**Background**

Our research group is building a system for surgery at a distance, in which a robot at the patient copies the surgeon's hands. We need a prototype surgeon console for our own experiments. A seated surgeon watches a stereo picture and works two hand controllers. Each has seven motions, grip included, and pushes back. A small third controller by the left hand steers the endoscope.

**Goals**

- The picture appears where the hands work, and is whole for eyes 1,300 to 1,350 mm above the floor.
- Each hand moves 130 mm in and out and 220 mm sideways and up and down, at 400 mm/s.
- The handle rolls 120°, tips 65° and swings 70° either way, at 300°/s. The grip opens 35°.
- Hand force: 13 N at the fingers.
- Endoscope controller: 30° tilt, 25° pan, 25 mm zoom, height adjustable by 40 mm.
- The armrest carries 250 N. The console stands on a 10° slope.
- Knee room: 600 high, 500 wide, 450 mm deep.
- No single fault may defeat the emergency stop. Without power, no controller may fall freely.

**Constraints**

- Two consoles a year, at most $45,000 each without monitor and rack.
- At most 1.8 m wide, 1.3 m deep and 2.0 m high in use, and 135 kg. It rolls about a dry laboratory.
- Given monitor: 510 × 430 × 450 mm, 25 kg, picture 370 × 280 mm, two M5 threads 456 mm apart in its face.
- Given emitter for the shutter glasses: 88 × 80 × 32 mm.
- Given rack: 24 V, an amplifier for each motor, two motor contactors, and one 37-way D-sub for each hand controller, 5 A a pin.
- We have a laboratory workshop with lathes, mills, printers, a welding bench and electronics. Local firms cast, mould, grind, cut and fold sheet, spin, coat, and make circuit boards.

The designer's answer:

## What the hands ask for

The rings for thumb and finger work 195 to 345 mm from each arm's shoulder. The shortest reach sets the angles: 220 mm of travel at 195 mm needs ±34°. I take ±45° of yaw about a middle 55° inward, and ±40° of pitch. The longest reach sets the torque: 13 N × 0.345 m = 4.5 N m.

## Four choices that shape the console

| Question | Chosen | Rejected | Why it loses |
|---|---|---|---|
| Picture | Monitor facing down at a mirror over the hands | Monitor straight ahead | Its 450 mm deep cabinet would stand where the hands work |
| Arm | Two-axis gimbal with a 150 mm slide | Two 175 mm links and an elbow | Folded to 195 mm, the elbow stands 145 mm out: upward it meets the mirror tray, 136 mm above the shoulder, and downward the forearms |
| Wrist motors | At the slide's outer end, with ropes, and a long shaft for roll | At the wrist | Four at 94 g add 1.0 N m at 280 mm, among the fingers |
| Yaw and pitch | Rope and capstan, 20:1 | Planetary gearhead | One degree of play is 6 mm at the rings; a play-free gear on four axes strains the cost aim |

## Mirror, monitor and emitter

The screen lies 30° from level. Saddles carry the monitor's lower edge, two straps use its M5 threads, and a jack screw sets it sideways. The 220 × 220 mm front-coated mirror rests on foam, its front edge raised 16°, so the light passes in front of the emitter on the tray behind it.

## The arm, from shoulder to rings

The gimbals stand 534 mm apart and 988 mm high, and their yaw axes lean 15° inward. A yoke holds a cage, through which the slide runs. The motor pack at the slide's outer end balances the wrist. A 28 mm brass bar, 120 mm long (0.63 kg), trims the rest near mid-stroke.

Two 5 mm rods, 96 mm apart, run in four ball bushes, with bush rows 80 mm apart. At full reach the front row carries 13 × 385/80 = 63 N. The wrist is 15 mm off centre, so one bush takes 41 N of its rated 167 N. That rod sees about 210 MPa, which hardened steel bears. Rods of 8 mm would be 6.6 times as stiff, but add 0.16 kg to a slide of about 1.3 kg that the hand must accelerate. I accept the bending.

| Axis | Needed at 13 N | Lasting / peak | Source |
|---|---|---|---|
| Yaw | 4.5 N m | 3.6 / 7.3 | 185 mN m × 19.9, less losses |
| Pitch | 5.6 N m with weights (estimate) | 3.6 / 7.3 | same |
| Slide | 23 N, steeply down (estimate) | 17 / 26 | 86 mN m on 5.0 mm radius |
| Roll | 0.88 N m (13 N × 68 mm) | 1.19 / 1.65 | 400 mN m × 3.0 |
| Wrist pitch | 0.92 N m with weights (estimate) | 0.96 / 1.32 | × 2.4 |
| Wrist yaw | 0.50 N m (13 N × 38 mm) | 0.53 / 0.73 | × 1.33 |
| Grip | 0.50 N m | 0.73 / 1.01 | × 1.85 |

The wrist motors have 44:1 heads. At 360°/s the roll motor turns at 7,900 rpm, so a higher ratio is unattractive. Six strands run through the hollow clevis to the wrist. The two levers' closing strands pass the pitch axis on opposite sides, so a pinch hardly loads wrist pitch.

## Steering the endoscope

Tilt and pan sit directly on gear-motor shafts, whose friction should hold the light handle without power. A rope moves the zoom slide. An M6 screw, turned with a hexagon key, lifts the unit 50 mm. It has its own stand, tied to the console by two panel screws.

## A frame that a leaning surgeon can't tip

The frame is welded from 38.1 mm steel tube. Its base rails begin behind the estimated centre of mass, so without the two front feet it would fall forward. With them, 250 N on the armrest's front edge tips with 63 N m, against about 1,000 N × 0.30 m = 300 N m. With all 250 N near one end of the armrest, the arm there carries 294 N × 0.39 m = 115 N m, about 41 MPa. The lap rail is set back for the knees.

## Materials and processes for two a year

No piece justifies a mould or die. Both arms share every piece but the mount plate.

| Pieces | Material | Process | What it asks of the shape |
|---|---|---|---|
| Frame tubes | S235 steel | Sawn, drilled, welded, painted | Square ends, vent or tie holes |
| Hood, tray, covers | 5052 aluminium | Laser, folded | One thickness, open bends |
| Side panels | 12 mm plywood | Laser, painted | Flat outline |
| Cage plates, pack cheeks, sides | 6061 | Laser, then drilled; fits reamed | Flat; holes aligned in a jig |
| Yoke, mount, end plates | 6061 | Milled from plate | Related bores in one set-up |
| Levers, wrist link | 7075 | Milled | Open to the cutter |
| Spools | 7075 | Turned | Track and bore concentric |
| Spindles, trunnions | 303 stainless | Turned | Round steps |
| Rods, axles | Hardened shafting | Ground | Chamfers and grooves only |
| Rope guides | Acetal | Turned | Plain groove |

Motors with encoders, bearings, bushes, castors, stop button, mirror and fasteners are bought.

## Wires and the stop

A loop of 24 wires follows each slide to a board in the floor of its cage. A trunk loops round the pitch and yaw axes. Each master needs 34 conductors and two screens: 36 of the 37 pins. The largest current is 2.7 A.

The stop button sits behind the armrest's right end. Each of its two contacts drops a force-guided relay, and either relay opens both contactors. The cage board then shorts the yaw, pitch and slide motors, which drags against a falling arm. Both contacts hang on one coupling, though, and if it worked loose the button would open neither of two plain ones. They are therefore of the self-monitoring kind, which open when they part from the button.

## Building and servicing it

Weld and paint the frame, then fit the monitor. Build each master on the bench, wind its ropes, and hang it on four M6 screws and two dowels. Mirror, panels, hood, stop board, armrest and side stand follow. A master comes off at its own plug. A wrist strand can be changed with its spools in place, because its end ball drops into an open seat.

## Check against the brief

| Target | Verdict |
|---|---|
| Picture over the hands, whole | To be tested; sight lines drawn from 1,300 to 1,350 mm clear it |
| Hand travel 130 / 220 / 220 mm | Met, measured along and across the arm: 150 / 276 / 251 mm at the shortest reach, except in the corners below, which must be mapped against the needed travel before release |
| 400 mm/s; 300°/s | Drives set for 500 mm/s and 360°/s; to be tested |
| Roll 120°, tip 65°, grip 35° | Met: 135°, 75°, 40° |
| Swing 70° | Met, taken midway between the levers: each clears the clevis up to 90.5° from straight, and wide open they stand 41° apart, which leaves 90.5° − 41°/2 = 70° |
| 13 N | The motors suffice for seconds everywhere, but the set screws' grip on the plain roll shaft and the spools' plain spigots is to be tested; at full reach only about 7 N downward can be held without end (estimate). The group must still say how long 13 N has to last; if without end, yaw, pitch and slide need stronger motors |
| Endoscope controller | Met: 36°, 30°, 30 mm, height 50 mm |
| Armrest 250 N | Met: 41 MPa in an arm at worst, where S235 yields at 235 MPa |
| 10° slope | Tips at about 16° by estimate (304 mm ahead, 1,060 high); the braked nylon wheels need a friction of tan 10° = 0.18 to hold; both to be tested |
| Knee room | Met: 672 high, 584 wide, 561 deep |
| Stop survives one fault | Two channels from the button's contacts on, and contacts that open if their coupling works loose; to be tested |
| No free fall | Yaw, pitch and slide motors shorted; the rest rely on gearhead friction, least at the 4.4:1 zoom drive; all to be tested. If the zoom slide drops, its motor needs a shorting relay too, which isn't in the model yet |
| Size | Met: about 1.53 × 1.14 × 1.80 m, arms swung out, cables apart |
| 135 kg | Met by estimate: budget 108 kg, pieces and wire add up to about 121 kg; to be weighed |
| Rolls about | Met for the console on six castors, once the side stand is untied: even on three, 1,000 N is 333 N each on average, of 490 N. The stand has rubber feet and must be carried; if that won't do for the group, it needs braked castors too |
| Monitor, emitter, rack | Met: given threads, 24 V, 36 pins |
| $45,000 | Not costed; rope drives, common arms and stock sections serve it, but bought parts, outside work and workshop hours must be priced before release |

Weak spots: the rings sag by an estimated 0.6 mm with the slide in and 2.9 mm with it out. No joint of the masters has a brake. The controller must keep the arms out of a few corners, such as least yaw with the handle fully down, where pack or ring meets the console. The two arms' ranges also overlap in the middle, where the surgeon has to keep the handles apart.

design.py (build123d, millimetres) builds the pieces and their assembly, and ends with product, the parts list, where each made piece names the folder of its shop programs. Part 1 of 5:

FILE: design.py
"""Prototype surgeon console with two telescoping seven-axis masters."""

import math
from collections import defaultdict

from build123d import *


# Stock
SHEET_THIN, SHEET, SHEET_THICK = 1.52, 2.28, 3.04
PLATE_3_16, PLATE_1_4, PLATE_3_8, PLATE_1_2 = 4.76, 6.35, 9.53, 12.7
TUBE, TUBE_WALL, TUBE_CORNER = 38.1, 1.7, 3
ANGLE_LEG, SECTION_WALL = 25.4, 3.2
CLEAR = {2: 2.4, 2.5: 2.9, 3: 3.4, 4: 4.5, 5: 5.5, 6: 6.6}  # clearance holes by thread
TAPPED = {3: 10, 4: 13, 5: 16, 6: 19}  # depth of blind tapped holes by thread
LEAD_IN, EDGE_BREAK = 0.3, 0.25
VENT, TIE_HOLE, PANEL_HOLE, HEAD_WAY = 4, 6, 6.5, 11
RIVET_HOLE, RIVET_HEAD = 7, 1  # M5 rivet nut: its hole, and how far its head stands off the wall

# Frame: centre lines of the tubes
HOOD_WIDTH, PANEL, LINING = 762, 12, 1
FRAME_X = HOOD_WIDTH / 2 - PANEL - LINING - TUBE / 2
FRAME_INSIDE = 2 * FRAME_X - TUBE
FRONT_POST_Y, KNEE_POST_Y, REAR_POST_Y = 259, 429, 779
CASTOR_H = 70
BASE_Z = CASTOR_H + PLATE_1_4 + TUBE / 2
WAIST_Z, STUB_Z, TOP_Z = 691, 1183, 1489
LAP_DEPTH, LAP_Y = 88.9, KNEE_POST_Y - TUBE
LAP_Z = WAIST_Z - (TUBE + LAP_DEPTH) / 2
BASE_FRONT_Y, FOOT_X = KNEE_POST_Y - TUBE / 2, FRAME_X - TUBE
FOOT_FRONT_Y = -10  # the feet reach forward beside the surgeon's legs, against the weight of one who leans on the armrest
BASE_CROSS_Y, CASTOR_X = 584, 235
CASTOR_SIDE_Y = (40, 700)
CASTOR_PLATE, CASTOR_REACH = (90, 120), 64
STEM_PAD, STEM_REACH, CASTOR_STEM = (60, 94), 56, (8, 12)  # the corner castors have a threaded stem
CRADLE_FRONT_Y, CRADLE_REAR_Y = 72, 525
TIE_PLACES = {"rail": (560, 640), "post": (1060, 940, 820, 500, 400, 300), "earth": (1420, 1000, 450), "knee": (480,)}  # holes for cable ties, where a panel lies on the tube
STUB_END_X = 165  # behind the pad, out of the line of sight

# Side panels, hood and window
HOOD_EDGE_Z, HOOD_SLOPE, HOOD_BEND = 1470, 30, 4
ROOF_Z, BACK_Y = 1800, 810
TONGUE_WIDTH, TONGUE_Y, TONGUE_END_Z = 370, -140, 1120
PANEL_EDGE_Y, PANEL_KNEE_Y, PANEL_STEP_Z, PANEL_FOOT_Z = 230, 400, (690, 470), 30
PANEL_SCREWS = {"front": (800, 1350), "knee": (250,), "rear": (800,), "top": (150,), "base": (722, 766)}
WINDOW_WIDTH, WINDOW_Z = 326, (1158, 1454)
OPENING_WIDTH, OPENING_Z = 270, (1190, 1429)
TUNNEL_DEPTH, TUNNEL_LENGTH, TUNNEL_BEND = 40, 225, 2
CLEAT_LENGTH, CLEAT_LEG, CLEAT_PITCH, CLEAT_HOLE = 260, 31.75, 200, 16
EARTH_STUD, EARTH_TAG = (270, 785), 0.8  # place in the roof, and thickness of a ring terminal

# Monitor, mirror and emitter
MONITOR_FACE, MONITOR_BEZEL, MONITOR_EDGE = (510, 430), 110, (470, 1205)
MONITOR_DEPTH, MONITOR_BACK, MONITOR_SCREW = 450, (330, 250), 340
MONITOR_SOCKETS = {"C13": ((-130, 90), (25.6, 17.6, 17)), "D-sub 15": ((130, 90), (40, 15.6, 6))}  # place and recess
SCREEN, SCREEN_BEVEL, SCREEN_SUNK, SCREEN_Y = (370, 280), 20, 45, -15
STRAP_X, STRAP_WIDTH, STRAP_BEND, STRAP_END = 228, 48, 6, 80  # the straps end this far short of the cabinet's lower edge
SIDE_STOP_Z, SIDE_STOP_WIDTH, SIDE_STOP_EAR, SIDE_STOP_SLOT = 1384, 20, (66, 56), (31, 19)
SIDE_STOP_SCREW = 24  # above the knob
PILLAR, PILLAR_AXIS, PILLAR_X = (16, 25), 18.5, 311
KNOB, KNOB_HUB, JACK_LENGTH = (31, 14), (13, 16), 80
POST_SCREW_Z = 1310
TRAY_WIDTH, TRAY_Z, TRAY_TAB, TRAY_SCREW_X, TRAY_BEND = 306, 1126, (22, 26), 142, 3
TRAY_WAIST, TRAY_WAIST_Y = 250, (-100, 130)  # here it is cut back for the yokes
APRON_WIDTH, APRON_Z = 280, 1050
MIRROR, MIRROR_TAPE = (220, 220, 3), 1
MIRROR_HEEL, MIRROR_TILT = (86, 2), 16  # its rear edge's y and height over the tray; the tilt keeps the light path in front of the emitter
WEDGE_X, WEDGE_SEAT, WEDGE_TOE_Y, WEDGE_SCREW_Y = 70, (10, 214), -96, (-84, 20)
EMITTER, EMITTER_AT, EMITTER_LENS, EMITTER_SEAM = (88, 80, 32), (28, 136), (46, 16), 0.6
EMITTER_KEY, EMITTER_KEY_X = (6, 4, 3), (-16, 1)

# Armrest
ARMREST_WIDTH, ARMREST_Y, ARMREST_KNEE_X, ARMREST_END = 134, -122, 260, (402, -84)
ARMREST_BOARD, ARMREST_FOAM, ARMREST_COVER, ARMREST_ROUND = 18, 31, 1, 20
ARMREST_ARM_X, ARMREST_BOLT_Y = FOOT_X, (-125, -75)

# Side stand: it stands on its own feet, turned toward the surgeon. Origin on the floor under the post, x toward the console
STAND_AT, STAND_TURN, STAND_POST, STAND_TOP = (-782, 439), 12, 50.8, 780
STAND_FOOT, STAND_FOOT_Y, CROSS_FOOT_END = (76.2, 38.1), (-390, 180), 430
RUBBER_FOOT, RUBBER_FOOT_STUD = (30, 9), 16
POST_PAD, STAND_BRACKET, STAND_BRACKET_BEND = (44, 130), (66, 60), 4

# Lift: origin in the middle of the sliding face, x to the front, y up
LIFT_X, LIFT_Z, LIFT_BODY, LIFT_TRAVEL = -18, 700, (63.5, 184, 52), 50
LIFT_BOLT_Y, LIFT_BOLT_Z, LIFT_BOLT_SINK = (75, 30, -15), -33, 12
LIFT_NUT_Y, LIFT_POCKET, LIFT_SCREW, LIFT_PLAY = 35, 19, 80, 0.05
CARRIAGE, CARRIAGE_RISE, CARRIAGE_BOLTS = (44, 212), 16, (33, 55)  # the carrier's bolts: from the sliding face, and pitch
GIB_SEAT, GIB_REACH, GIB_LIP, GIB_PITCH, GIB_GROOVE = 12, 10, (5, 4), 47, (7, 4.5)
CAP_SCREWS = (44, 30)

# Boom and head, as (x, z) on the stand
BOOM, BOOM_CORNER, BOOM_FOOT, BOOM_RISE = (50.8, 25.4, 474), 3.5, (-123, 813), 52
BOOM_BOLTS, BOOM_SCREW, BOOM_REST, BOOM_REST_AT = (22, 415, 452), (113, 17), (15.9, 25.4, 25.4), 55
HEAD_BLOCK, HEAD_X, HEAD_SCREWS, HEAD_FEET = (44.45, 50.8, 88.9), 248, 26, (30, 72)

# Camera master: an open frame under the head, with a gimbal and a sliding handle that steer the endoscope
UNIT, UNIT_AT = (100, 150, 192), (239, -169, 1016)
CLIP_AT, CLIP_REACH, CAMERA_CABLE = (2, -41), 16, 13
CAMERA_GIMBAL, CAMERA_POSE = (12, 14, 5), {"tilt": 16, "pan": 2}
TILT_RANGE, PAN_SWING, ZOOM_STROKE = (-12, 24), 15, 30
CAMERA_HANGER, CAMERA_HANGER_X, CAMERA_HANGER_SCREWS = (30, 27), 36.5, (16, 20)  # width and foot
FORK, FORK_GAP, FORK_FRONT, FORK_WEB, FORK_SCREWS = (66, 19), 46, -19, 3.2, (56, 11)
PIVOT_PIN, TILT_SHOULDER = (9, 8), (7, 3.5)  # how far a pin goes in and stands out, and the tilt pin's shoulder
ZOOM_BLOCK, ZOOM_BLOCK_TOP, ZOOM_PLATE_SCREWS = (35, 22.2, 40), 10, (16, -24)
ZOOM_ROD_X, ZOOM_ROD, ZOOM_MOTOR, BALL_KNOB = 10, 214, (-17.4, -48), (16, 15)

# Stop circuit and sockets
STOP_BOARD, STOP_BOARD_HOLES, STOP_BOARD_Z, STOP_STANDOFF = (130, 94), (120, 84), 612, 10
BUTTON_AT, BUTTON_PLATE, BUTTON_SCREWS = (358, 40), 64, 44  # behind the armrest's right end
SOCKET_PANEL, SOCKET_X, SOCKET_Z = (400, 90), 140, 48
SOCKET_CUTOUT, SOCKET_SCREWS = (59.3, 11.6), 63.5  # D-sub 37, shell DC, mounted from behind, with room for paint

# Master: origin at the gimbal's centre, y along the slide toward the handle, z up the yaw axis
GIMBAL, GIMBAL_LEAN = (267, 20, 988), 15
YAW_NEUTRAL, YAW_SWING = 55, 45
PITCH_NEUTRAL, PITCH_SWING = -5, 40
STROKE, ROLL_SWING, WRIST_PITCH_SWING, WRIST_YAW_SWING, GRIP_SWING = 150, 135, 75, 80, 40
POSE = {"right": {"yaw": 11, "pitch": 9}, "left": {"yaw": -10, "pitch": 17}}
GRIP_SHUT, GRIP_OPEN = 1, 20  # degrees between the levers when shut, and beyond that as drawn
ROPE, ROPE_TURNS, ROPE_LAY = 0.54, 5, 0.6  # 7 x 19 stainless; turns on a capstan, and their pitch
ROPE_BALL, ROPE_HOLE, BALL_SEAT = 1.6, 0.7, 1.7  # each strand ends in two swaged balls, which count as part of its rope and are not drawn
ROPE_SLOT, BALL_NOTCH = 0.8, 2  # spools and levers take a finished end from the side

# Capstans and spools: hub as (diameter, length), length of the track, and set screw as (thread, length)
CAPSTAN_TRACK, CAPSTAN_LIP = 9.5, (11, 1)
GIMBAL_CAPSTAN = {"hub": (15, 5.2), "track": 9.6, "screw": (3, 5)}
SLIDE_CAPSTAN = {"hub": (11, 4.5), "track": 9, "screw": (2.5, 4)}
SPOOL_TRACK, SPOOL_HALF, SPOOL_SIZE, SPOOL_SPIGOT, TOMMY_HOLE = 13, 5.2, 15.8, 5, (2, 3.5)
SPOOL_WRAP = 540  # degrees of rope on a spool at least, with its axis in the middle
TOMMY_ANGLES, SEAT_SHOULDER, SLOT_FLOOR = (-70, 45, 180), 2.2, SPOOL_TRACK / 2 + 0.02  # the ball's seat lies this far from the track
DRIVE_SPOOL = {"hub": (SPOOL_SIZE, 4), "screw": (2.5, 6)}
TENSION_SPOOL = {"hub": (SPOOL_SIZE, 5), "screw": (3, 5)}
COUPLING = {"hub": (12, 6), "length": 18, "socket": 10, "screw": (3, 5)}
SHAFT_FLAT = 0.3

# Motors: can, pilot, shaft and encoder as (diameter, length); screws as (thread, circle, count); gap from the face to the hub
BIG = {"can": (40, 71), "pilot": (15, 1.5), "shaft": (6, 20), "screws": (3, 22, 3), "encoder": (30, 18), "gap": 5.45}
MID = {"can": (30, 68), "pilot": (13, 1.5), "shaft": (4, 17), "screws": (2.5, 19, 3), "encoder": (26, 12), "gap": 5.5}
SMALL = {"can": (19, 56), "pilot": (9, 1.5), "shaft": (4, 13), "screws": (2, 14, 2), "encoder": (19, 5), "gap": 6.7}
GEARED = {"can": (26, 54), "pilot": (13, 1.5), "shaft": (4, 17), "screws": (2.5, 19, 2), "encoder": (26, 12), "gap": 8}

# Ball bearings: bore, inner ring, outside, width; flanges as (diameter, thickness)
BEARINGS = {"6902": (15, 19.2, 28, 7), "688": (8, 10.6, 16, 5), "6707": (35, 37.8, 44, 5), "F695": (5, 7.6, 13, 4), "F625": (5, 8, 16, 5), "MR95": (5, 6.2, 9, 3)}
FLANGES = {"F695": (15, 1), "F625": (18, 1)}
PRESS, JOURNAL_FIT, SLIP_FIT, PIN_FIT, GLUE_GAP = 0.01, 0.005, 0.02, 0.02, 0.03  # M7 seats, k5 and sliding journals, pressed pins, and room for retaining compound
SEATS = {number: sizes[2] - PRESS for number, sizes in BEARINGS.items()}

# Sectors, yoke and mount
SECTOR_RADIUS, SECTOR_THICK, SECTOR_HALF, SECTOR_SPOKE, SECTOR_WINDOW = 99.8, 8, 54, 10, (34, 88)
SECTOR_BORE, SECTOR_BOLTS, SECTOR_SINK, SECTOR_ANCHOR = 18, 32, 5, 88
CAPSTAN_CENTRE, STOP_RADIUS, STOP_FOOT, STOP_NECK = 106, 46, (14, 6), (8, 8)
STOP_SLEEVES = {"yaw": 14, "pitch": 20}  # each meets its sector's spokes just past the range
LEG_X, LEG_WIDTH, LEG_DROP, LEG_SCREWS, LEG_DOWEL = 79.4, 40, 45, 26, 5
BRIDGE_Z, YOKE_PLATE, BRIDGE_SINK, RISER = 100, 12.7, 4.5, 35
RISER_SIZE, RISER_TIE = 63.5, (7, 21)  # size and height of the hole for the trunk's tie
LEG_WINDOW, LEG_BLOCK, LEG_BLOCK_Z, LEG_CLAMP_Z, LEG_CLAMP_SCREWS = (50, 20), (30, 46), 71, 64, 18
SPINDLE_FLANGE, SPINDLE_NECK, SPINDLE_PILOT, SPINDLE_WASHER = (40, 4), (18, 6), 12, (19, 4)
BRIDGE_TOP = BRIDGE_Z + YOKE_PLATE
SECTOR_Z = BRIDGE_TOP + RISER
MOUNT_PLATE, MOUNT_WEB, MOUNT_LEDGE, MOUNT_SCREWS = 19, 3.5, 2, 38
MOUNT_WIDTH, MOUNT_OFFSET, MOUNT_FRONT, MOUNT_HEIGHT = 122, 18, -25, 57  # the housing's middle lies outboard of the yaw axis, over the sector
MOUNT_Z = SECTOR_Z + SECTOR_THICK + SPINDLE_FLANGE[1] + SPINDLE_NECK[1] - MOUNT_LEDGE
MOUNT_WINDOWS = (((48, 42), (38, 86)), ((MOUNT_OFFSET, 150), (96, 32)))  # middle and size
MOUNT_FLANK_SCREWS, MOUNT_FACE_SCREWS, MOUNT_TIE_Y = (-8, 174), 84, 160
COVER_END, COVER_WING, COVER_BEND = 82, 48, 3  # behind the roof's end only the walls go on, beside the yaw motor
CAP_SIZE, CAP_BOLTS, CAP_BORE = 48, 38, 25
HANGER_X, HANGER_Z = 215, 1220
HANGER_BOLTS, HANGER_DOWELS = ((-29, -43), (35, -25), (-40, 40), (35, 40)), ((-35, 8), (35, 8))
HANGER_Y = FRONT_POST_Y - TUBE / 2 - PLATE_3_8 - PLATE_1_2
MOUNT_REACH = HANGER_Y - GIMBAL[1]

# Drive cage
CAGE_INSIDE, CAGE_DEPTH, CAGE_HEIGHT = 120, 100, 126
CAGE_SPACERS = ((-20, -57), (-28, 55), (22, 57))  # the trim weight ties the fourth corner
CAGE_X = CAGE_INSIDE / 2 + PLATE_3_16
PITCH_STOP_ANGLE, SPACER_SIZE = 30, 8
PITCH_MOTOR_ANGLE = 26  # lower than the stop post, so that the motor is clear of the yoke when the rubber is squeezed
TRIM_SIZE, TRIM_AT = 28, (74, -59)  # the trim weight balances the arm at mid-stroke
BAR_Y, BAR_HEIGHT, BAR_THICK, BAR_SCREWS, BAR_WAY, BUSH_SEAT = 40, 36, 15, 15, 31, 10 + GLUE_GAP
TRUNNION_FLANGE, TRUNNION_BOLTS = (30, 3), 22
SLIDE_MOTOR, BRACKET_HEIGHT, BRACKET_SCREW_X = (-29, -8, 37), 31.75, -22
CAGE_BOARD, BOARD_HOLE_X, STANDOFF, BOARD = (104, 92), 38, 30, 1.6

# Slide and motor pack
ROD_SIZE, ROD_X, TIE_ROD, ROD_WAY = 5, 48, (-12, 13.5), 9
PACK_POSTS, POST_STUD = (25, 25, 55), 8  # a row of posts, from left to right, with a cheek at each joint
CHEEK_X, PACK_HALF = PACK_POSTS[1] / 2 + SHEET_THICK, sum(PACK_POSTS) / 2 + SHEET_THICK
WRIST_AT = ((PACK_POSTS[0] - PACK_POSTS[2]) / 2, -14)  # the roll axis and the tendons lie in line with the cheeks' middle
BUFFER, COLLAR, SLIDE_STOP = (13, 10), (13, 7), (-2, 5)
NOSE_Y, PACK_Y, END_PLATE = BAR_Y + BAR_THICK / 2 + BUFFER[1], -250, PLATE_1_2
NOSE_PLATE, NOSE_BOSS, NOSE_LEDGE, NOSE_SCREWS = 16, 54, (41.5, 1.5), 49.4
NOSE_FRONT = NOSE_Y + NOSE_PLATE
ROD_LENGTH = NOSE_FRONT - PACK_Y + END_PLATE
SLIDE_TRACK_X = SLIDE_MOTOR[0] - MID["gap"] - SLIDE_CAPSTAN["hub"][1] - SLIDE_CAPSTAN["track"] / 2
COIL, SLIDE_WALK = ROPE_TURNS * ROPE_LAY, ROPE_LAY * STROKE / (math.pi * (CAPSTAN_TRACK + ROPE))  # the coil walks inward as the slide goes out, and is centred at mid-stroke
NOSE_ANCHOR, PACK_ANCHOR = ((round(SLIDE_TRACK_X + k * (COIL + SLIDE_WALK) / 2, 1), SLIDE_MOTOR[2] - 5) for k in (-1, 1))  # each is in line with its strand when nearest the capstan
PACK_FOOT, PACK_SCREW_Z, TENDON_WAY = -36, (12, -26), 13
# In the pack, sizes count from the roll axis and from the pack plate's back.
ROLL_MOTOR, ROLL_WEB = (28, 23), 3.2
PACK_ROWS = ((-9, 37), (-36, 37), (-72, 0), (-20, -29))
PACK_OUTLINE = ((-1, 42), (-43, 42), (-76, 29), (-78, -3), (-47, -34), (-14, -34), (-1, -19))
PACK_MOTORS = {"wrist yaw": ((-63, 20), 135), "grip": ((-39, -20), 250), "wrist pitch": ((-51, 0), 225)}  # place, and the way the set screws face
PULLEYS, PULLEY_LIP = {"Small": 13, "Near thumb": 16, "Far thumb": 19, "Large": 22}, 1  # tracks of the guides, 24 rope diameters or more
IDLERS = {"Small": 14, "Large": 22}
GUIDE_Y, GUIDE_WIDTH, GUIDE_PITCH, GUIDE_GROOVE, GUIDE_SLEEVE, GUIDE_PIN, GUIDE_BORE = -15, 2, 2.1, 0.9, (6, 7.1), (4, 30), 4.1
GUIDE_Z = ((PULLEYS["Small"] + PULLEYS["Large"]) / 2 + ROPE) / 2
# The strands leave the guides in the pattern that they have at the wrist, so they stay apart as it rolls.
GUIDES = {1: {-1: "Far thumb", 0: "Small", 1: "Near thumb"}, -1: {-2: "Small", 0: "Small", 2: "Large"}}  # by pin and by place on it

# Wrist and handle. Along the clevis, sizes count from the nose plate's front.
WRIST_Y, WRIST_OFFSET = 130, 30
CLEVIS_AXIS, CLEVIS_BORE, CLEVIS_NECK, CLEVIS_TAIL = WRIST_Y - NOSE_FRONT, 32, 39, -17
CLEVIS_SHOULDER, CLEVIS_MOUTH = (37.6, 1), 33  # the shoulder bears on the inner ring only
CLEVIS, CLEVIS_GAP, CLEVIS_NOSE = (40, 16), 33.1, 6  # width and height over the cheeks, room between them, and their reach past the axle
ROLL_TRACK, ROLL_HALF, ROLL_LIP, ROLL_MIDDLE, ROLL_ANCHOR = 40, 3.8, (43.5, 2), 13.2, 90
ROLL_RING, ROLL_RING_GAP, ROLL_RING_GROOVE = (33.9, 38.7, 0.64), 3, 0.7  # single-turn spiral retaining ring for a 35 shaft
ROLL_STOP, ROLL_PINS, ROLL_PIN_Z = (25.5, 245), (34, 96), 4.8  # radius and angle of the fixed pin, angles of the turning ones
LINK_TRACK, LINK_WIDTH, LINK_TONGUE, LINK_ANCHOR, LINK_SEAT = 32, 12, 7.5, (1.2, 15.9), 1.2
WRIST_STOP_Y, WRIST_PIN_X, WRIST_PIN_FOOT = -19.5, 3.4, 11
AXLE, AXLE_END, AXLE_GROOVE, CLIP = 5, 1.7, 0.85, (4, 9, 0.7)  # the clip is DIN 6799 4, and its groove as wide as a grinding wheel needs
SHIM, IDLER_GROOVE = (5.05, 7, 0.5), 1.7  # an idler's groove holds a full turn
# The levers' closing strands pass the pitch axis on opposite sides, and idler to drum is nearly the same for both, so a pinch hardly loads the wrist's pitch.
LEVERS = {"Thumb": {"track": 17.5, "fork": 8.6, "throat": 8.5, "idler": "Small", "side": -1},  # the thumb lever's fork lies inside the finger lever's
          "Finger": {"track": 24.5, "fork": 17.7, "throat": 17, "idler": "Large", "side": 1}}
LEVER_LIP, LEVER_GROOVE, LEVER_ARM = 1.75, 0.8, (9, 1.8)
RING_Y, RING_BORE, RING_WALL, RING_HEIGHT, RING_EDGE = 35, 25, 3, 12.2, 0.8

LOW = (Align.CENTER, Align.CENTER, Align.MIN)
X, Y, Z = Vector(1, 0, 0), Vector(0, 1, 0), Vector(0, 0, 1)
SIDES = {"right": 1, "left": -1}


# ---------------------------------------------------------------- features that many pieces share


def polar(radius, angle, centre=(0, 0)):
    return centre[0] + radius * math.cos(math.radians(angle)), centre[1] + radius * math.sin(math.radians(angle))


def circle_of(diameter, count, start=0, centre=(0, 0)):
    return [polar(diameter / 2, start + 360 * k / count, centre) for k in range(count)]


def corners(across, along, centre=(0, 0)):
    return [(centre[0] + i * across / 2, centre[1] + j * along / 2) for i in (-1, 1) for j in (-1, 1)]


def at(origin, z=Z, x=None):
    """The place of a piece whose own z and x axes point these ways."""
    return Plane(origin=Vector(origin), z_dir=z, x_dir=x if x is not None else Y if abs(Vector(z).X) > 0.9 else X if abs(Vector(z).X) < 1e-9 else Vector(z).cross(X)).location


def holes(points, diameter, depth, way=-Z, lead_in=0):
    """Holes that enter at the points and run along the way."""
    with Locations(*[at(p, way) for p in points]):
        Cylinder(diameter / 2, depth, align=LOW, mode=Mode.SUBTRACT)
        if lead_in:
            Cone(diameter / 2 + lead_in, diameter / 2, lead_in, align=LOW, mode=Mode.SUBTRACT)


def through(points, diameter, top, depth=None, lead_in=0):
    """Holes down from a plate's top face, right through unless a depth is given."""
    holes([(*p, top) for p in points], diameter, depth or top, lead_in=lead_in)


def motor_face(motor, centre, top, start=0):
    """Pilot bore and screw holes for a motor."""
    thread, circle, count = motor["screws"]
    through([centre], motor["pilot"][0], top)
    through(circle_of(circle, count, start, centre), CLEAR[thread], top)


def rope_radius(track):
    return (track + ROPE) / 2


def anchor_radius(track):
    """Where a rope leaves its track through a hole in the flange."""
    return (track + ROPE_HOLE) / 2 + 0.05


def half_section(*points):
    """A turned piece's outline, as (diameter, z)."""
    with BuildSketch(Plane.XZ) as section:
        Polygon(*[(d / 2, z) for d, z in points], align=None)
    return section.sketch


def ring_section(bore, outside, length, edge=0.2):
    return half_section((bore, 0), (outside - 2 * edge, 0), (outside, edge), (outside, length - edge), (outside - 2 * edge, length), (bore, length))


def inside_corners(outline):
    """The corners of an outline that a round cutter can't reach."""
    face = outline.faces()[0]
    return [v for v in face.outer_wire().vertices() if sum(face.is_inside(p) for p in circle_of(0.2, 24, 7, (v.X, v.Y))) > 13]


def rounded_outline(points, radius):
    with BuildSketch() as outline:
        Polygon(*points, align=None)
        fillet(outline.vertices(), radius)
    return outline.sketch


def box_section(width=TUBE, height=TUBE, wall=TUBE_WALL, corner=TUBE_CORNER):
    with BuildSketch() as section:
        RectangleRounded(width, height, corner)
        RectangleRounded(width - 2 * wall, height - 2 * wall, corner - wall, mode=Mode.SUBTRACT)
    return section.sketch


def angle_section(width, height):
    with BuildSketch() as section:
        Rectangle(width, SECTION_WALL, align=Align.MIN)
        Rectangle(SECTION_WALL, height, align=Align.MIN)
    return section.sketch


def fold(line, width, thickness, radius):
    """Sheet of this width in x, folded along a middle line of (y, z) points."""
    with BuildLine(Plane.YZ, mode=Mode.PRIVATE) as path:
        FilletPolyline(*line, radius=radius + thickness / 2)
    with BuildSketch(Plane(origin=(0, *line[0]), x_dir=X, z_dir=Vector(0, *line[1]) - Vector(0, *line[0])), mode=Mode.PRIVATE) as section:
        Rectangle(width, thickness)
    sweep(section.sketch, path.line)


def deburred(sheet, thickness):
    """Sheet that is too large for the tumbler has its cut edges broken by hand."""
    with BuildPart() as piece:
        add(sheet)
        edges = [edge for face in piece.faces().filter_by(GeomType.PLANE) if face.area < thickness * face.outer_wire().length / 2 for edge in face.edges()]
        chamfer([edge for edge in edges if edges.count(edge) == 1], EDGE_BREAK)
    return piece.part


# ---------------------------------------------------------------- master: mount and yoke


def mount_screw_points():
    """Where the mount plate meets the hanger, as (x, z) on the right side."""
    middle = polar(MOUNT_Z + MOUNT_PLATE / 2, 90 + GIMBAL_LEAN, (GIMBAL[0], GIMBAL[2]))
    return [polar(MOUNT_OFFSET + k * MOUNT_SCREWS, GIMBAL_LEAN, (middle[0] - HANGER_X, middle[1] - HANGER_Z)) for k in (-1, 0, 1)]


HANGER_TRAY_HOLE = (TRAY_SCREW_X - HANGER_X, TRAY_Z + TRAY_TAB[1] - 9 - HANGER_Z)
HANGER_WAY = (70, 26)  # for the trunk


def make_hanger():
    with BuildPart() as hanger:
        extrude(rounded_outline([(-82, -86), (-35, -88), (95, -53), (95, 54), (-52, 54), (-52, -35), (-82, -60)], 8), PLATE_1_2)  # its inner edge stays out of the line of sight
        with BuildSketch():
            with Locations(HANGER_WAY):
                RectangleRounded(30, 34, 7)
        extrude(amount=PLATE_1_2, mode=Mode.SUBTRACT)
        through([*HANGER_BOLTS, *mount_screw_points()], CLEAR[6], PLATE_1_2)
        through(HANGER_DOWELS, 5.1, PLATE_1_2)
        through([HANGER_TRAY_HOLE], 5, PLATE_1_2)
    return hanger.part


YAW_MOTOR, YAW_STOP = (0, CAPSTAN_CENTRE), (0, STOP_RADIUS)


def yaw_sector_angle(side):
    """The sector points at its motor when the arm is in the middle of its swing."""
    return 90 - side * YAW_NEUTRAL


def yaw_bolts(side):
    return circle_of(SECTOR_BOLTS, 4, 45 + yaw_sector_angle(side))


def mount_plate(side):
    """The floor of the mount's housing. It carries the yaw bearings and the yaw motor."""
    middle = side * MOUNT_OFFSET
    with BuildPart() as plate:
        with BuildSketch():
            with Locations((middle, (MOUNT_FRONT + MOUNT_REACH) / 2)):
                Rectangle(MOUNT_WIDTH, MOUNT_REACH - MOUNT_FRONT)
            for (x, y), size in MOUNT_WINDOWS:
                with Locations((side * x, y)):
                    RectangleRounded(*size, 12, mode=Mode.SUBTRACT)
        extrude(amount=MOUNT_PLATE)
        through([(0, 0)], CAP_BORE, MOUNT_PLATE)
        through([(0, 0)], SEATS["6902"], MOUNT_PLATE, MOUNT_PLATE - MOUNT_LEDGE, LEAD_IN)  # for both 6902 bearings
        through(circle_of(CAP_BOLTS, 3, 90), 3, MOUNT_PLATE, TAPPED[3])
        through([YAW_MOTOR], BIG["can"][0] + 2, MOUNT_PLATE, MOUNT_PLATE - MOUNT_WEB)
        motor_face(BIG, YAW_MOTOR, MOUNT_WEB, 90)
        through([YAW_STOP], CLEAR[5], MOUNT_PLATE)
        holes([(middle + k * MOUNT_SCREWS, MOUNT_REACH, MOUNT_PLATE / 2) for k in (-1, 0, 1)], 6, TAPPED[6], -Y)
        for k in (-1, 1):
            holes([(middle + k * MOUNT_WIDTH / 2, y, MOUNT_PLATE / 2) for y in MOUNT_FLANK_SCREWS], 4, TAPPED[4], -k * X)
            holes([(middle + k * MOUNT_FACE_SCREWS / 2, MOUNT_FRONT, MOUNT_PLATE / 2)], 4, TAPPED[4], Y)
    return plate.part


def make_right_mount_plate():
    return mount_plate(1)


def make_left_mount_plate():
    return mount_plate(-1)


def make_mount_face():
    with BuildPart() as face:
        with BuildSketch():
            RectangleRounded(MOUNT_WIDTH + 2 * SHEET, MOUNT_HEIGHT + SHEET, COVER_BEND + SHEET, align=(Align.CENTER, Align.MIN))
        extrude(amount=SHEET_THICK)
        through([(k * MOUNT_FACE_SCREWS / 2, MOUNT_PLATE / 2) for k in (-1, 1)], CLEAR[4], SHEET_THICK)
    return face.part


COVER_LINE = [(k * (MOUNT_WIDTH + SHEET) / 2, z) for k, z in ((-1, 0), (-1, MOUNT_HEIGHT + SHEET / 2), (1, MOUNT_HEIGHT + SHEET / 2), (1, 0))]
COVER_MIDDLE, COVER_LENGTH = (MOUNT_FRONT + MOUNT_REACH) / 2, MOUNT_REACH - MOUNT_FRONT - 1


def make_mount_cover():
    """Keeps the trunk's loop off the turning spindle. Its x axis runs toward the hanger."""
    outside = MOUNT_WIDTH + 2 * SHEET
    with BuildPart() as cover:
        fold(COVER_LINE, COVER_LENGTH, SHEET, COVER_BEND)
        with Locations((COVER_END - COVER_MIDDLE, 0, COVER_WING)):
            Box(COVER_LENGTH, outside, MOUNT_HEIGHT, align=(Align.MIN, Align.CENTER, Align.MIN), mode=Mode.SUBTRACT)
        holes([(y - COVER_MIDDLE, outside / 2, MOUNT_PLATE / 2) for y in MOUNT_FLANK_SCREWS], CLEAR[4], outside, -Y)
        holes([(MOUNT_TIE_Y - COVER_MIDDLE, outside / 2, COVER_WING - 10)], 8, outside, -Y)
    return cover.part


YAW_BEARING_GAP = MOUNT_PLATE - MOUNT_LEDGE - 2 * BEARINGS["6902"][3]


def make_outer_spacer():
    with BuildPart() as spacer:
        revolve(ring_section(CAP_BORE, BEARINGS["6902"][2] - 0.1, YAW_BEARING_GAP))
    return spacer.part


def make_inner_spacer():
    """Takes the spindle screw's force. It is lapped 0.02 shorter than the outer one, which preloads the pair."""
    with BuildPart() as spacer:
        revolve(ring_section(BEARINGS["6902"][0] + 0.5, SPINDLE_WASHER[0], YAW_BEARING_GAP - 0.02))
    return spacer.part


def make_stop_post():
    (foot, high), neck, top = STOP_FOOT, STOP_NECK[0], STOP_FOOT[1] + STOP_NECK[1]
    with BuildPart() as post:
        revolve(half_section((0, 0), (foot - 2 * LEAD_IN, 0), (foot, LEAD_IN), (foot, high), (neck, high), (neck, top - 0.5), (neck - 1, top), (0, top)))
        holes([(0, 0, 0)], 5, 10.5, Z)
    return post.part


def make_bearing_cap():
    with BuildPart() as cap:
        Cylinder(CAP_SIZE / 2, SHEET, align=LOW)
        through([(0, 0)], CAP_BORE, SHEET)
        through(circle_of(CAP_BOLTS, 3, 90), CLEAR[3], SHEET)
    return cap.part


def make_spindle_washer():
    with BuildPart() as washer:
        revolve(ring_section(CLEAR[6], *SPINDLE_WASHER))
    return washer.part


def make_yaw_spindle():
    (flange, thick), (neck, high) = SPINDLE_FLANGE, SPINDLE_NECK
    pilot, journal, top = SECTOR_BORE - 0.04, BEARINGS["6902"][0] + JOURNAL_FIT, thick + high + MOUNT_PLATE - MOUNT_LEDGE - 0.5
    with BuildPart() as spindle:
        revolve(half_section((0, -SPINDLE_PILOT), (pilot - 1, -SPINDLE_PILOT), (pilot, 0.5 - SPINDLE_PILOT), (pilot, 0), (flange, 0), (flange, thick), (neck, thick), (neck, thick + high),
                             (journal, thick + high), (journal, top - 0.5), (journal - 1, top), (0, top)))
        through([(0, 0)], 6, top, TAPPED[6])
        through(circle_of(SECTOR_BOLTS, 4, 45), CLEAR[3], thick)
    return spindle.part


def make_yaw_riser():
    """Lifts the yaw sector and the mount out of the way of pack and handle."""
    size, pilot = RISER_SIZE, SECTOR_BORE - 0.04
    with BuildPart() as riser:
        revolve(half_section((12, -5), (pilot - 1, -5), (pilot, -4.5), (pilot, 0), (size - 2, 0), (size, 1), (size, RISER - 1), (size - 2, RISER), (12, RISER)))
        through([(0, 0)], SECTOR_BORE, RISER, 5, LEAD_IN)
        through(circle_of(SECTOR_BOLTS, 4, 45), 3, RISER, TAPPED[3])
        holes([(*p, 0) for p in circle_of(SECTOR_BOLTS, 4, 45)], 3, TAPPED[3], Z)
        holes([(0, size / 2, RISER_TIE[1])], RISER_TIE[0], size, -Y)
    return riser.part


def sector_anchors():
    """Point and outward direction of the rope's screw in each flank."""
    return [(Vector(*polar(SECTOR_SPOKE, side * (SECTOR_HALF + 90), polar(SECTOR_ANCHOR, side * SECTOR_HALF)), SECTOR_THICK / 2), Vector(polar(1, side * (SECTOR_HALF + 90)))) for side in (-1, 1)]


def make_sector():
    """The stop post runs in its window."""
    apex, far = -SECTOR_SPOKE / math.sin(math.radians(SECTOR_HALF)), 2 * SECTOR_RADIUS
    with BuildSketch() as window:
        Circle(SECTOR_WINDOW[1])
        Circle(SECTOR_WINDOW[0], mode=Mode.SUBTRACT)
        Polygon((0, 0), polar(far, -SECTOR_HALF), polar(far, SECTOR_HALF), align=None, mode=Mode.INTERSECT)
        fillet([v for v in window.vertices() if abs(v.Y) > 1], 6)
    with BuildPart() as sector:
        with BuildSketch() as outline:
            Circle(SECTOR_RADIUS)
            Polygon((apex, 0), polar(far, -SECTOR_HALF, (apex, 0)), polar(far, SECTOR_HALF, (apex, 0)), align=None, mode=Mode.INTERSECT)
            Circle(SECTOR_BOLTS / 2 + 5)
            fillet([v for v in outline.vertices() if abs(v.Y) > 40], 2)
            fillet([v for v in outline.vertices() if 1 < abs(v.Y) < 40], 6)
            add(window.sketch, mode=Mode.SUBTRACT)
        extrude(amount=SECTOR_THICK)
        through([(0, 0)], SECTOR_BORE, SECTOR_THICK, lead_in=LEAD_IN)
        through(circle_of(SECTOR_BOLTS, 4, 45), CLEAR[3], SECTOR_THICK)
        through(circle_of(SECTOR_BOLTS, 4, 45), 6, SECTOR_THICK, SECTOR_SINK)
        through([polar(CAPSTAN_CENTRE - BIG["screws"][1] / 2, 30)], 5, SECTOR_THICK)  # lets a key through to the motor's innermost screw
        for point, out in sector_anchors():
            holes([point], 3, TAPPED[3], -out)
    return sector.part


def make_yoke_bridge():
    feet = corners(2 * LEG_X + YOKE_PLATE, LEG_SCREWS)
    with BuildPart() as bridge:
        with BuildSketch():
            RectangleRounded(2 * (LEG_X + YOKE_PLATE), LEG_WIDTH, 2)
            with Locations((-50, 0), (50, 0)):
                SlotOverall(40, 16, mode=Mode.SUBTRACT)
        extrude(amount=YOKE_PLATE)
        through([(0, 0)], SECTOR_BORE, YOKE_PLATE, lead_in=LEAD_IN)
        through(yaw_bolts(1) + yaw_bolts(-1), CLEAR[3], YOKE_PLATE)  # for either hand
        through(feet, CLEAR[4], YOKE_PLATE)
        through(feet, 8, YOKE_PLATE, BRIDGE_SINK)
        through([(side * (LEG_X + YOKE_PLATE / 2), 0) for side in (-1, 1)], LEG_DOWEL + 0.1, YOKE_PLATE)
    return bridge.part


LEG_SECTOR_ANGLE = PITCH_STOP_ANGLE + PITCH_NEUTRAL


def make_yoke_leg():
    """Its inner face lies on z = 0, with the sector's pilot below it."""
    with BuildPart() as leg:
        with BuildSketch() as outline:
            with Locations((0, (BRIDGE_Z - LEG_DROP) / 2)):
                Rectangle(LEG_WIDTH, BRIDGE_Z + LEG_DROP)
            fillet(outline.vertices().group_by(Axis.Y)[0], 6)
            with Locations((0, 55)):
                SlotOverall(*LEG_WINDOW, rotation=90, mode=Mode.SUBTRACT)
        extrude(amount=YOKE_PLATE)
        with Locations((0, 0, -3)):
            Cylinder(SECTOR_BORE / 2 - 0.05, 3, align=LOW)
        through([(0, 0)], 13.5, YOKE_PLATE, YOKE_PLATE + 3)
        through([(0, 0)], SEATS["688"], YOKE_PLATE, BEARINGS["688"][3], LEAD_IN)  # for a 688 bearing
        through(circle_of(SECTOR_BOLTS, 4, 45 + LEG_SECTOR_ANGLE), 3, YOKE_PLATE)
        holes([(side * LEG_SCREWS / 2, BRIDGE_Z, YOKE_PLATE / 2) for side in (-1, 1)], 4, TAPPED[4], -Y)
        holes([(0, BRIDGE_Z, YOKE_PLATE / 2)], LEG_DOWEL - PIN_FIT, 12, -Y, LEAD_IN)
    return leg.part


LEG_CLAMP_HOLES = [(k * LEG_CLAMP_SCREWS / 2, 0) for k in (-1, 1)]


def make_leg_block():
    """Sits on the plain leg, against the weight of the sector on the other."""
    with BuildPart() as block:
        with BuildSketch():
            with Locations((0, LEG_BLOCK_Z - LEG_CLAMP_Z)):
                RectangleRounded(*LEG_BLOCK, 2)
        extrude(amount=PLATE_3_8)
        through(LEG_CLAMP_HOLES, CLEAR[3], PLATE_3_8)
    return block.part


def make_leg_clamp():
    """Lies in the leg's window."""
    with BuildPart() as bar:
        with BuildSketch():
            RectangleRounded(LEG_BLOCK[0], 10, 2)
        extrude(amount=PLATE_1_4)
        through(LEG_CLAMP_HOLES, 3, PLATE_1_4)
    return bar.part


TRUNNION_SHOULDER = LEG_X + YOKE_PLATE - BEARINGS["688"][3] - CAGE_X


def make_trunnion():
    (flange, thick), journal = TRUNNION_FLANGE, BEARINGS["688"][0] + JOURNAL_FIT
    end = TRUNNION_SHOULDER + BEARINGS["688"][3] - 0.3
    with BuildPart() as trunnion:
        revolve(half_section((0, -4), (8.96, -4), (9.96, -3.5), (9.96, 0), (flange, 0), (flange, thick), (12, thick), (12, TRUNNION_SHOULDER - 1),
                             (10, TRUNNION_SHOULDER), (journal, TRUNNION_SHOULDER), (journal, end - 0.4), (journal - 0.8, end), (0, end)))
        through([(0, 0)], 4, end, 16)
        through(circle_of(TRUNNION_BOLTS, 3, 90), CLEAR[3], thick)
    return trunnion.part


# ---------------------------------------------------------------- master: drive cage

PITCH_MOTOR = polar(CAPSTAN_CENTRE, PITCH_MOTOR_ANGLE)
PITCH_STOP = polar(STOP_RADIUS, PITCH_STOP_ANGLE)
ROLL_AT = (WRIST_AT[0] + ROLL_MOTOR[0], WRIST_AT[1] + ROLL_MOTOR[1])


def make_cage_plate():
    deep, high = CAGE_DEPTH / 2, CAGE_HEIGHT / 2
    with BuildPart() as plate:
        with BuildSketch():
            add(rounded_outline([(-deep, -14), (-25, -high), (deep, -high), (deep, high), (-32, high), (-deep, 22)], 8))
            SlotCenterPoint(polar(CAPSTAN_CENTRE / 2, PITCH_MOTOR_ANGLE), PITCH_MOTOR, BIG["can"][0])
            SlotCenterPoint((deep, TRIM_AT[1] + 6), TRIM_AT, 20)
            add(rounded_outline([(-38, -21), (-23, -50), (38, -50), (38, -21)], 6), mode=Mode.SUBTRACT)
            add(rounded_outline([(-42, 21), (22, 21), (22, 48), (-30, 48)], 6), mode=Mode.SUBTRACT)
        extrude(amount=PLATE_3_16)
        through([(0, 0)], 10, PLATE_3_16)
        through(circle_of(TRUNNION_BOLTS, 3, 90), 3, PLATE_3_16)
        through(CAGE_SPACERS, CLEAR[4], PLATE_3_16)
        through(corners(2 * BAR_Y, BAR_SCREWS), CLEAR[3], PLATE_3_16)
        through([PITCH_STOP, TRIM_AT], CLEAR[5], PLATE_3_16)
        motor_face(BIG, PITCH_MOTOR, PLATE_3_16, 90)
    return plate.part


def spacer(length, size=SPACER_SIZE, thread=4):
    with BuildPart() as bar:
        revolve(ring_section(0, size, length, LEAD_IN))
        through([(0, 0)], thread, length, TAPPED[thread])
        holes([(0, 0, 0)], thread, TAPPED[thread], Z)
    return bar.part


def make_cage_spacer():
    return spacer(CAGE_INSIDE)


def make_trim_weight():
    return spacer(CAGE_INSIDE, TRIM_SIZE, 5)


def make_bush_bar():
    with BuildPart() as bar:
        Box(CAGE_INSIDE, BAR_HEIGHT, BAR_THICK, align=LOW)
        through([(-ROD_X, 0), (ROD_X, 0)], BUSH_SEAT, BAR_THICK, lead_in=LEAD_IN)  # for LM5 ball bushes
        with BuildSketch():
            for (x, z), width, k in ((WRIST_AT, BAR_WAY, -1), (TIE_ROD, ROD_WAY, 1)):  # open ways for the tendons and the tie rod
                SlotCenterPoint((x, z + k * BAR_HEIGHT), (x, z), width)
        extrude(amount=BAR_THICK, mode=Mode.SUBTRACT)
        through([ROLL_AT], ROD_WAY, BAR_THICK)
        for side in (-1, 1):
            holes([(side * CAGE_INSIDE / 2, k * BAR_SCREWS / 2, BAR_THICK / 2) for k in (-1, 1)], 3, TAPPED[3], -side * X)
        holes([(BRACKET_SCREW_X, BAR_HEIGHT / 2, BAR_THICK / 2)], 4, 14, -Y)
        holes([(side * BOARD_HOLE_X, -BAR_HEIGHT / 2, BAR_THICK / 2) for side in (-1, 1)], 3, TAPPED[3], Y)
    return bar.part


BRACKET_LENGTH = 2 * BAR_Y + BAR_THICK
BRACKET_X = SLIDE_MOTOR[0] - SECTION_WALL


def make_slide_motor_bracket():
    centre = (SLIDE_MOTOR[2] - BAR_HEIGHT / 2, BRACKET_LENGTH / 2 - SLIDE_MOTOR[1])
    thread, circle, count = MID["screws"]
    with BuildPart() as bracket:
        extrude(angle_section(ANGLE_LEG, BRACKET_HEIGHT), BRACKET_LENGTH)
        holes([(0, *centre)], MID["pilot"][0], SECTION_WALL, X)
        holes([(0, *p) for p in circle_of(circle, count, 180, centre)], CLEAR[thread], SECTION_WALL, X)
        holes([(BRACKET_SCREW_X - BRACKET_X, 0, BRACKET_LENGTH / 2 + side * BAR_Y) for side in (-1, 1)], CLEAR[4], SECTION_WALL, Y)
    return bracket.part


def set_screw_hole(drum, z=None):
    size, length = drum["hub"]
    holes([(size / 2, 0, z or length / 2)], drum["screw"][0], size / 2, -X)


def capstan(drum, motor):
    bore, (size, start), (lip, thick) = motor["shaft"][0], drum["hub"], CAPSTAN_LIP
    end = start + drum["track"]
    with BuildPart() as wheel:
        revolve(half_section((bore, LEAD_IN), (bore + 2 * LEAD_IN, 0), (size, 0), (size, start), (CAPSTAN_TRACK, start), (CAPSTAN_TRACK, end), (lip, end), (lip, end + thick), (bore, end + thick)))
        set_screw_hole(drum)
    return wheel.part


def make_capstan():
    return capstan(SLIDE_CAPSTAN, MID)


def make_gimbal_capstan():
    return capstan(GIMBAL_CAPSTAN, BIG)


def ball_seat(spool):
    """Middle of the rope's ball, which lies level with the rope on the track, and so below the hub's rim."""
    return Vector(0, rope_radius(SPOOL_TRACK), spool["hub"][1] - SEAT_SHOULDER)


def spool_holes(spool):
    """The set screw, holes for a tommy bar, and a seat in the rim into which the ball drops, with a slot to the track for its rope."""
    size, length = spool["hub"]
    set_screw_hole(spool)
    for angle in TOMMY_ANGLES:
        holes([(*polar(size / 2, angle), length / 2)], *TOMMY_HOLE, -Vector(polar(1, angle)))
    holes([ball_seat(spool) - Y * (ROPE_BALL / 2)], BALL_SEAT, size / 2, Y)
    with Locations((0, SLOT_FLOOR, length)):
        Box(ROPE_SLOT, size / 2, SEAT_SHOULDER, align=(Align.CENTER, Align.MIN, Align.MAX), mode=Mode.SUBTRACT)

def make_drive_spool():
    """Holds one strand. The tension spool on its spigot holds the other, and the spigot's end runs in the far cheek."""
    (size, start), spigot = DRIVE_SPOOL["hub"], SPOOL_SPIGOT - SLIP_FIT
    middle, end = start + SPOOL_HALF, 2 * CHEEK_X + FLANGES["F625"][1] - SMALL["gap"]
    with BuildPart() as spool:
        revolve(half_section((0, 0), (size, 0), (size, start), (SPOOL_TRACK, start), (SPOOL_TRACK, middle), (spigot, middle), (spigot, end - LEAD_IN), (spigot - 2 * LEAD_IN, end), (0, end)))
        holes([(0, 0, 0)], SMALL["shaft"][0], SMALL["shaft"][1] - SMALL["gap"] + LEAD_IN, Z, LEAD_IN)  # pushed home, it stops on the shaft's chamfer, where the reamer ends
        spool_holes(DRIVE_SPOOL)
    return spool.part


SPOOL_X = CHEEK_X - SMALL["gap"] - DRIVE_SPOOL["hub"][1] - SPOOL_HALF


def make_tension_spool():
    """It is turned against its neighbour with two tommy bars until the loop is taut, and then locked."""
    size, start = TENSION_SPOOL["hub"]
    end, mouth = start + SPOOL_HALF, SPOOL_SPIGOT + 2 * LEAD_IN
    with BuildPart() as spool:
        revolve(half_section((SPOOL_SPIGOT, 0), (size, 0), (size, start), (SPOOL_TRACK, start), (SPOOL_TRACK, end), (mouth, end), (SPOOL_SPIGOT, end - LEAD_IN)))
        spool_holes(TENSION_SPOOL)
    return spool.part


def make_cage_board():
    with BuildPart() as board:
        Box(*CAGE_BOARD, BOARD, align=LOW)
        through(corners(2 * BOARD_HOLE_X, 2 * BAR_Y), 3.2, BOARD)
    return board.part


# ---------------------------------------------------------------- master: slide and motor pack

ROD_POINTS = ((-ROD_X, 0), (ROD_X, 0), TIE_ROD)
ROD_SCREW_WAYS = (-X, X, Y)
ROD_SCREW_REACH, ROD_NECK = 8, ROD_SIZE - 2 * SHAFT_FLAT
END_EDGE, END_TOP = ROD_X + ROD_SCREW_REACH, TIE_ROD[1] + ROD_SCREW_REACH


def rod_profiles(length, seats):
    """The chamfered ends, and the ground grooves in which set screws seat."""
    return [[(ROD_NECK, 0), (ROD_SIZE, SHAFT_FLAT)],
            *([(ROD_SIZE, z - 1.5), (ROD_NECK, z - 1.2), (ROD_NECK, z + 1.2), (ROD_SIZE, z + 1.5)] for z in seats),
            [(ROD_SIZE, length - SHAFT_FLAT), (ROD_NECK, length)]]


def grooved_rod(profiles):
    with BuildPart() as rod:
        revolve(half_section((0, 0), *(point for profile in profiles for point in profile), (0, profiles[-1][-1][1])))
    return rod.part


ROD_PROFILES = rod_profiles(ROD_LENGTH, (END_PLATE / 2, ROD_LENGTH - NOSE_PLATE / 2))


def make_slide_rod():
    return grooved_rod(ROD_PROFILES)


def end_plate_seats(thick, anchor):
    """Rod bores with their set screws, and the slide rope's anchor."""
    through(ROD_POINTS, ROD_SIZE + 0.02, thick, lead_in=LEAD_IN)
    for point, out in zip(ROD_POINTS, ROD_SCREW_WAYS):
        holes([Vector(*point, thick / 2) + out * ROD_SCREW_REACH], 3, ROD_SCREW_REACH, -out)
    through([anchor], 3, thick)


def make_pack_plate():
    (lug, top), half, sill = PACK_ANCHOR, PACK_HALF, PACK_FOOT + 5
    with BuildPart() as plate:
        with BuildSketch():
            add(rounded_outline([(-half, PACK_FOOT), (half, PACK_FOOT), (half, END_TOP), (lug + 6, END_TOP), (lug + 6, top + 5), (lug - 6, top + 5), (-half, END_TOP)], 4.5))
            add(rounded_outline([(-3, sill), (ROD_X - 7, sill), (ROD_X - 7, END_TOP - 5), (28, END_TOP - 5), (28, -6), (-3, -6)], 4.5), mode=Mode.SUBTRACT)
            add(rounded_outline([(7 - ROD_X, sill), (-26, sill), (-26, END_TOP - 5), (7 - ROD_X, END_TOP - 5)], 4.5), mode=Mode.SUBTRACT)
        extrude(amount=END_PLATE)
        end_plate_seats(END_PLATE, PACK_ANCHOR)
        through([WRIST_AT], TENDON_WAY, END_PLATE)
        through([ROLL_AT], SMALL["can"][0] + 2, END_PLATE, END_PLATE - ROLL_WEB)
        motor_face(SMALL, ROLL_AT, ROLL_WEB, 90)
        through([SLIDE_STOP], 4, END_PLATE)
        for k in (-1, 1):
            holes([(k * half, z, END_PLATE / 2) for z in PACK_SCREW_Z], 3, TAPPED[3], -k * X)
    return plate.part


ROLL_SEAT = NOSE_PLATE - NOSE_LEDGE[1]


def make_nose_plate():
    """Its front lies on z = 0. It carries the clevis on two bearings, and the roll shaft's end on two more."""
    edge, (lug, top) = END_EDGE, NOSE_ANCHOR
    with BuildPart() as plate:
        with BuildSketch() as outline:
            add(rounded_outline([(-edge, -7), (edge, -7), (edge, 7), (ROLL_AT[0] + 8, END_TOP), (lug + 5.5, END_TOP), (lug + 5.5, top + 5), (lug - 5.5, top + 5), (-edge, 9)], 4.2))
            with Locations(WRIST_AT):
                Circle(NOSE_BOSS / 2)
            with Locations(polar(*ROLL_STOP, WRIST_AT)):
                Circle(5)
            fillet(inside_corners(outline), 4.5)
        extrude(amount=NOSE_PLATE)
        end_plate_seats(NOSE_PLATE, NOSE_ANCHOR)
        through([WRIST_AT], NOSE_LEDGE[0], NOSE_PLATE)
        holes([(*WRIST_AT, 0)], SEATS["6707"], ROLL_SEAT, Z, LEAD_IN)  # for both 6707 bearings
        holes([(*p, 0) for p in circle_of(NOSE_SCREWS, 2, 0, WRIST_AT)], 3, TAPPED[3], Z)
        holes([(*ROLL_AT, 0)], SEATS["F695"], NOSE_PLATE, Z, LEAD_IN)  # for two F695 bearings
        holes([(*polar(*ROLL_STOP, WRIST_AT), 0)], 3 - PIN_FIT, NOSE_PLATE, Z, LEAD_IN)
    return plate.part


def make_roll_spacer():
    with BuildPart() as spacer:
        revolve(ring_section(NOSE_LEDGE[0] - 0.5, BEARINGS["6707"][2] - 0.1, ROLL_SEAT - 2 * BEARINGS["6707"][3]))
    return spacer.part


COUPLING_Y = PACK_Y - ROLL_WEB + SMALL["gap"]
COUPLING_SCREW = COUPLING["length"] - COUPLING["socket"] / 2
ROLL_SHAFT_Y = COUPLING_Y + COUPLING["length"] - COUPLING["socket"] + 0.7
ROLL_SHAFT_LENGTH = math.ceil(NOSE_FRONT + ROLL_MIDDLE + SPOOL_HALF + TENSION_SPOOL["hub"][1] - ROLL_SHAFT_Y)


def make_roll_shaft():
    """Ground bar, from the roll motor in the pack to the spools beside the clevis."""
    with BuildPart() as shaft:
        Cylinder((SPOOL_SPIGOT - SLIP_FIT) / 2, ROLL_SHAFT_LENGTH, align=LOW)
    return shaft.part


def make_roll_coupling():
    with BuildPart() as coupling:
        revolve(ring_section(SMALL["shaft"][0], COUPLING["hub"][0], COUPLING["length"], LEAD_IN))
        through([(0, 0)], SPOOL_SPIGOT, COUPLING["length"], COUPLING["socket"], LEAD_IN)
        set_screw_hole(COUPLING)
        set_screw_hole(COUPLING, COUPLING_SCREW)
    return coupling.part


def make_stop_collar():
    with BuildPart() as collar:
        revolve(ring_section(ROD_SIZE + 0.1, *COLLAR, LEAD_IN))
        holes([(COLLAR[0] / 2, 0, COLLAR[1] / 2)], 3, COLLAR[0] / 2, -X)
    return collar.part


def make_buffer():
    with BuildPart() as buffer:
        Cylinder(BUFFER[0] / 2, BUFFER[1], align=LOW)
        through([(0, 0)], ROD_SIZE, BUFFER[1])
    return buffer.part


def make_stop_pad():
    with BuildPart() as pad:
        Cylinder(BUFFER[0] / 2, BUFFER[1], align=LOW)
    return pad.part


PACK_AXLES = [centre for centre, _ in PACK_MOTORS.values()]
PACK_SIDE_SCREWS = [(END_PLATE / 2, z - WRIST_AT[1]) for z in PACK_SCREW_Z]


def pack_cheek():
    """The guides and spools lie between two of these."""
    with BuildPart() as cheek:
        with BuildSketch():
            add(rounded_outline(PACK_OUTLINE, 5))
            add(rounded_outline([(-8, 17), (-8, 30), (-48, 30), (-32, -4), (-25, -4), (-25, 17)], 3), mode=Mode.SUBTRACT)
        extrude(amount=SHEET_THICK)
        through(PACK_ROWS, CLEAR[3], SHEET_THICK)
        through([(GUIDE_Y, k * GUIDE_Z) for k in (-1, 1)], GUIDE_PIN[0] - PIN_FIT, SHEET_THICK)
    return cheek.part


def make_motor_cheek():
    with BuildPart() as cheek:
        add(pack_cheek())
        for centre in PACK_AXLES:
            motor_face(SMALL, centre, SHEET_THICK, 90)
    return cheek.part


def make_bearing_cheek():
    with BuildPart() as cheek:
        add(pack_cheek())
        through(PACK_AXLES, SEATS["F625"], SHEET_THICK)  # for F625 bearings
    return cheek.part


def make_pack_side():
    """Two of these carry the rows of posts from the pack plate's ends. The motors' tails pass through one, and the bearings through the other."""
    (_, top), *rear, (_, foot) = PACK_OUTLINE
    with BuildPart() as plate:
        with BuildSketch():
            add(rounded_outline([(END_PLATE, END_TOP - WRIST_AT[1] - 2), (-3, top), *rear, (END_PLATE, foot)], 5))
            add(rounded_outline([(-4, -17), (-4, 30), (-45, 30), (-20, -20)], 5), mode=Mode.SUBTRACT)
        extrude(amount=SHEET_THICK)
        through(PACK_AXLES, SMALL["can"][0] + 1, SHEET_THICK)
        with BuildSketch():  # the outer two open to the edge, for their leads
            for centre, facing in (PACK_MOTORS["wrist yaw"], PACK_MOTORS["grip"]):
                SlotCenterPoint(polar(SMALL["can"][0] / 2, facing, centre), centre, 13)
        extrude(amount=SHEET_THICK, mode=Mode.SUBTRACT)
        through([*PACK_ROWS, *PACK_SIDE_SCREWS, (END_PLATE / 2, -WRIST_AT[1])], CLEAR[3], SHEET_THICK)  # the last lets a key through to the rod's set screw
    return plate.part


def pulley(bore, track, width, groove):
    size, flange = track + 2 * PULLEY_LIP, (width - groove) / 2
    with BuildPart() as wheel:
        revolve(half_section((bore, 0), (size, 0), (size, flange), (track, flange), (track, width - flange), (size, width - flange), (size, width), (bore, width)))
    return wheel.part


def make_guide(size):
    return pulley(GUIDE_BORE, PULLEYS[size], GUIDE_WIDTH, GUIDE_GROOVE)


def sleeve(bore, outside, length):
    with BuildPart() as tube:
        revolve(ring_section(bore, outside, length))
    return tube.part


def make_guide_sleeve():
    return sleeve(GUIDE_BORE, *GUIDE_SLEEVE)


def make_long_guide_sleeve():
    return sleeve(GUIDE_BORE, GUIDE_SLEEVE[0], GUIDE_SLEEVE[1] + GUIDE_PITCH)


def make_guide_ring():
    with BuildPart() as ring:
        Cylinder(GUIDE_SLEEVE[0] / 2, GUIDE_WIDTH, align=LOW)
        through([(0, 0)], GUIDE_BORE, GUIDE_WIDTH)
    return ring.part


# ---------------------------------------------------------------- master: wrist and handle

ROLL_FLANKS = [ROLL_MIDDLE + k * (ROLL_HALF + ROLL_LIP[1]) for k in (-1, 1)]
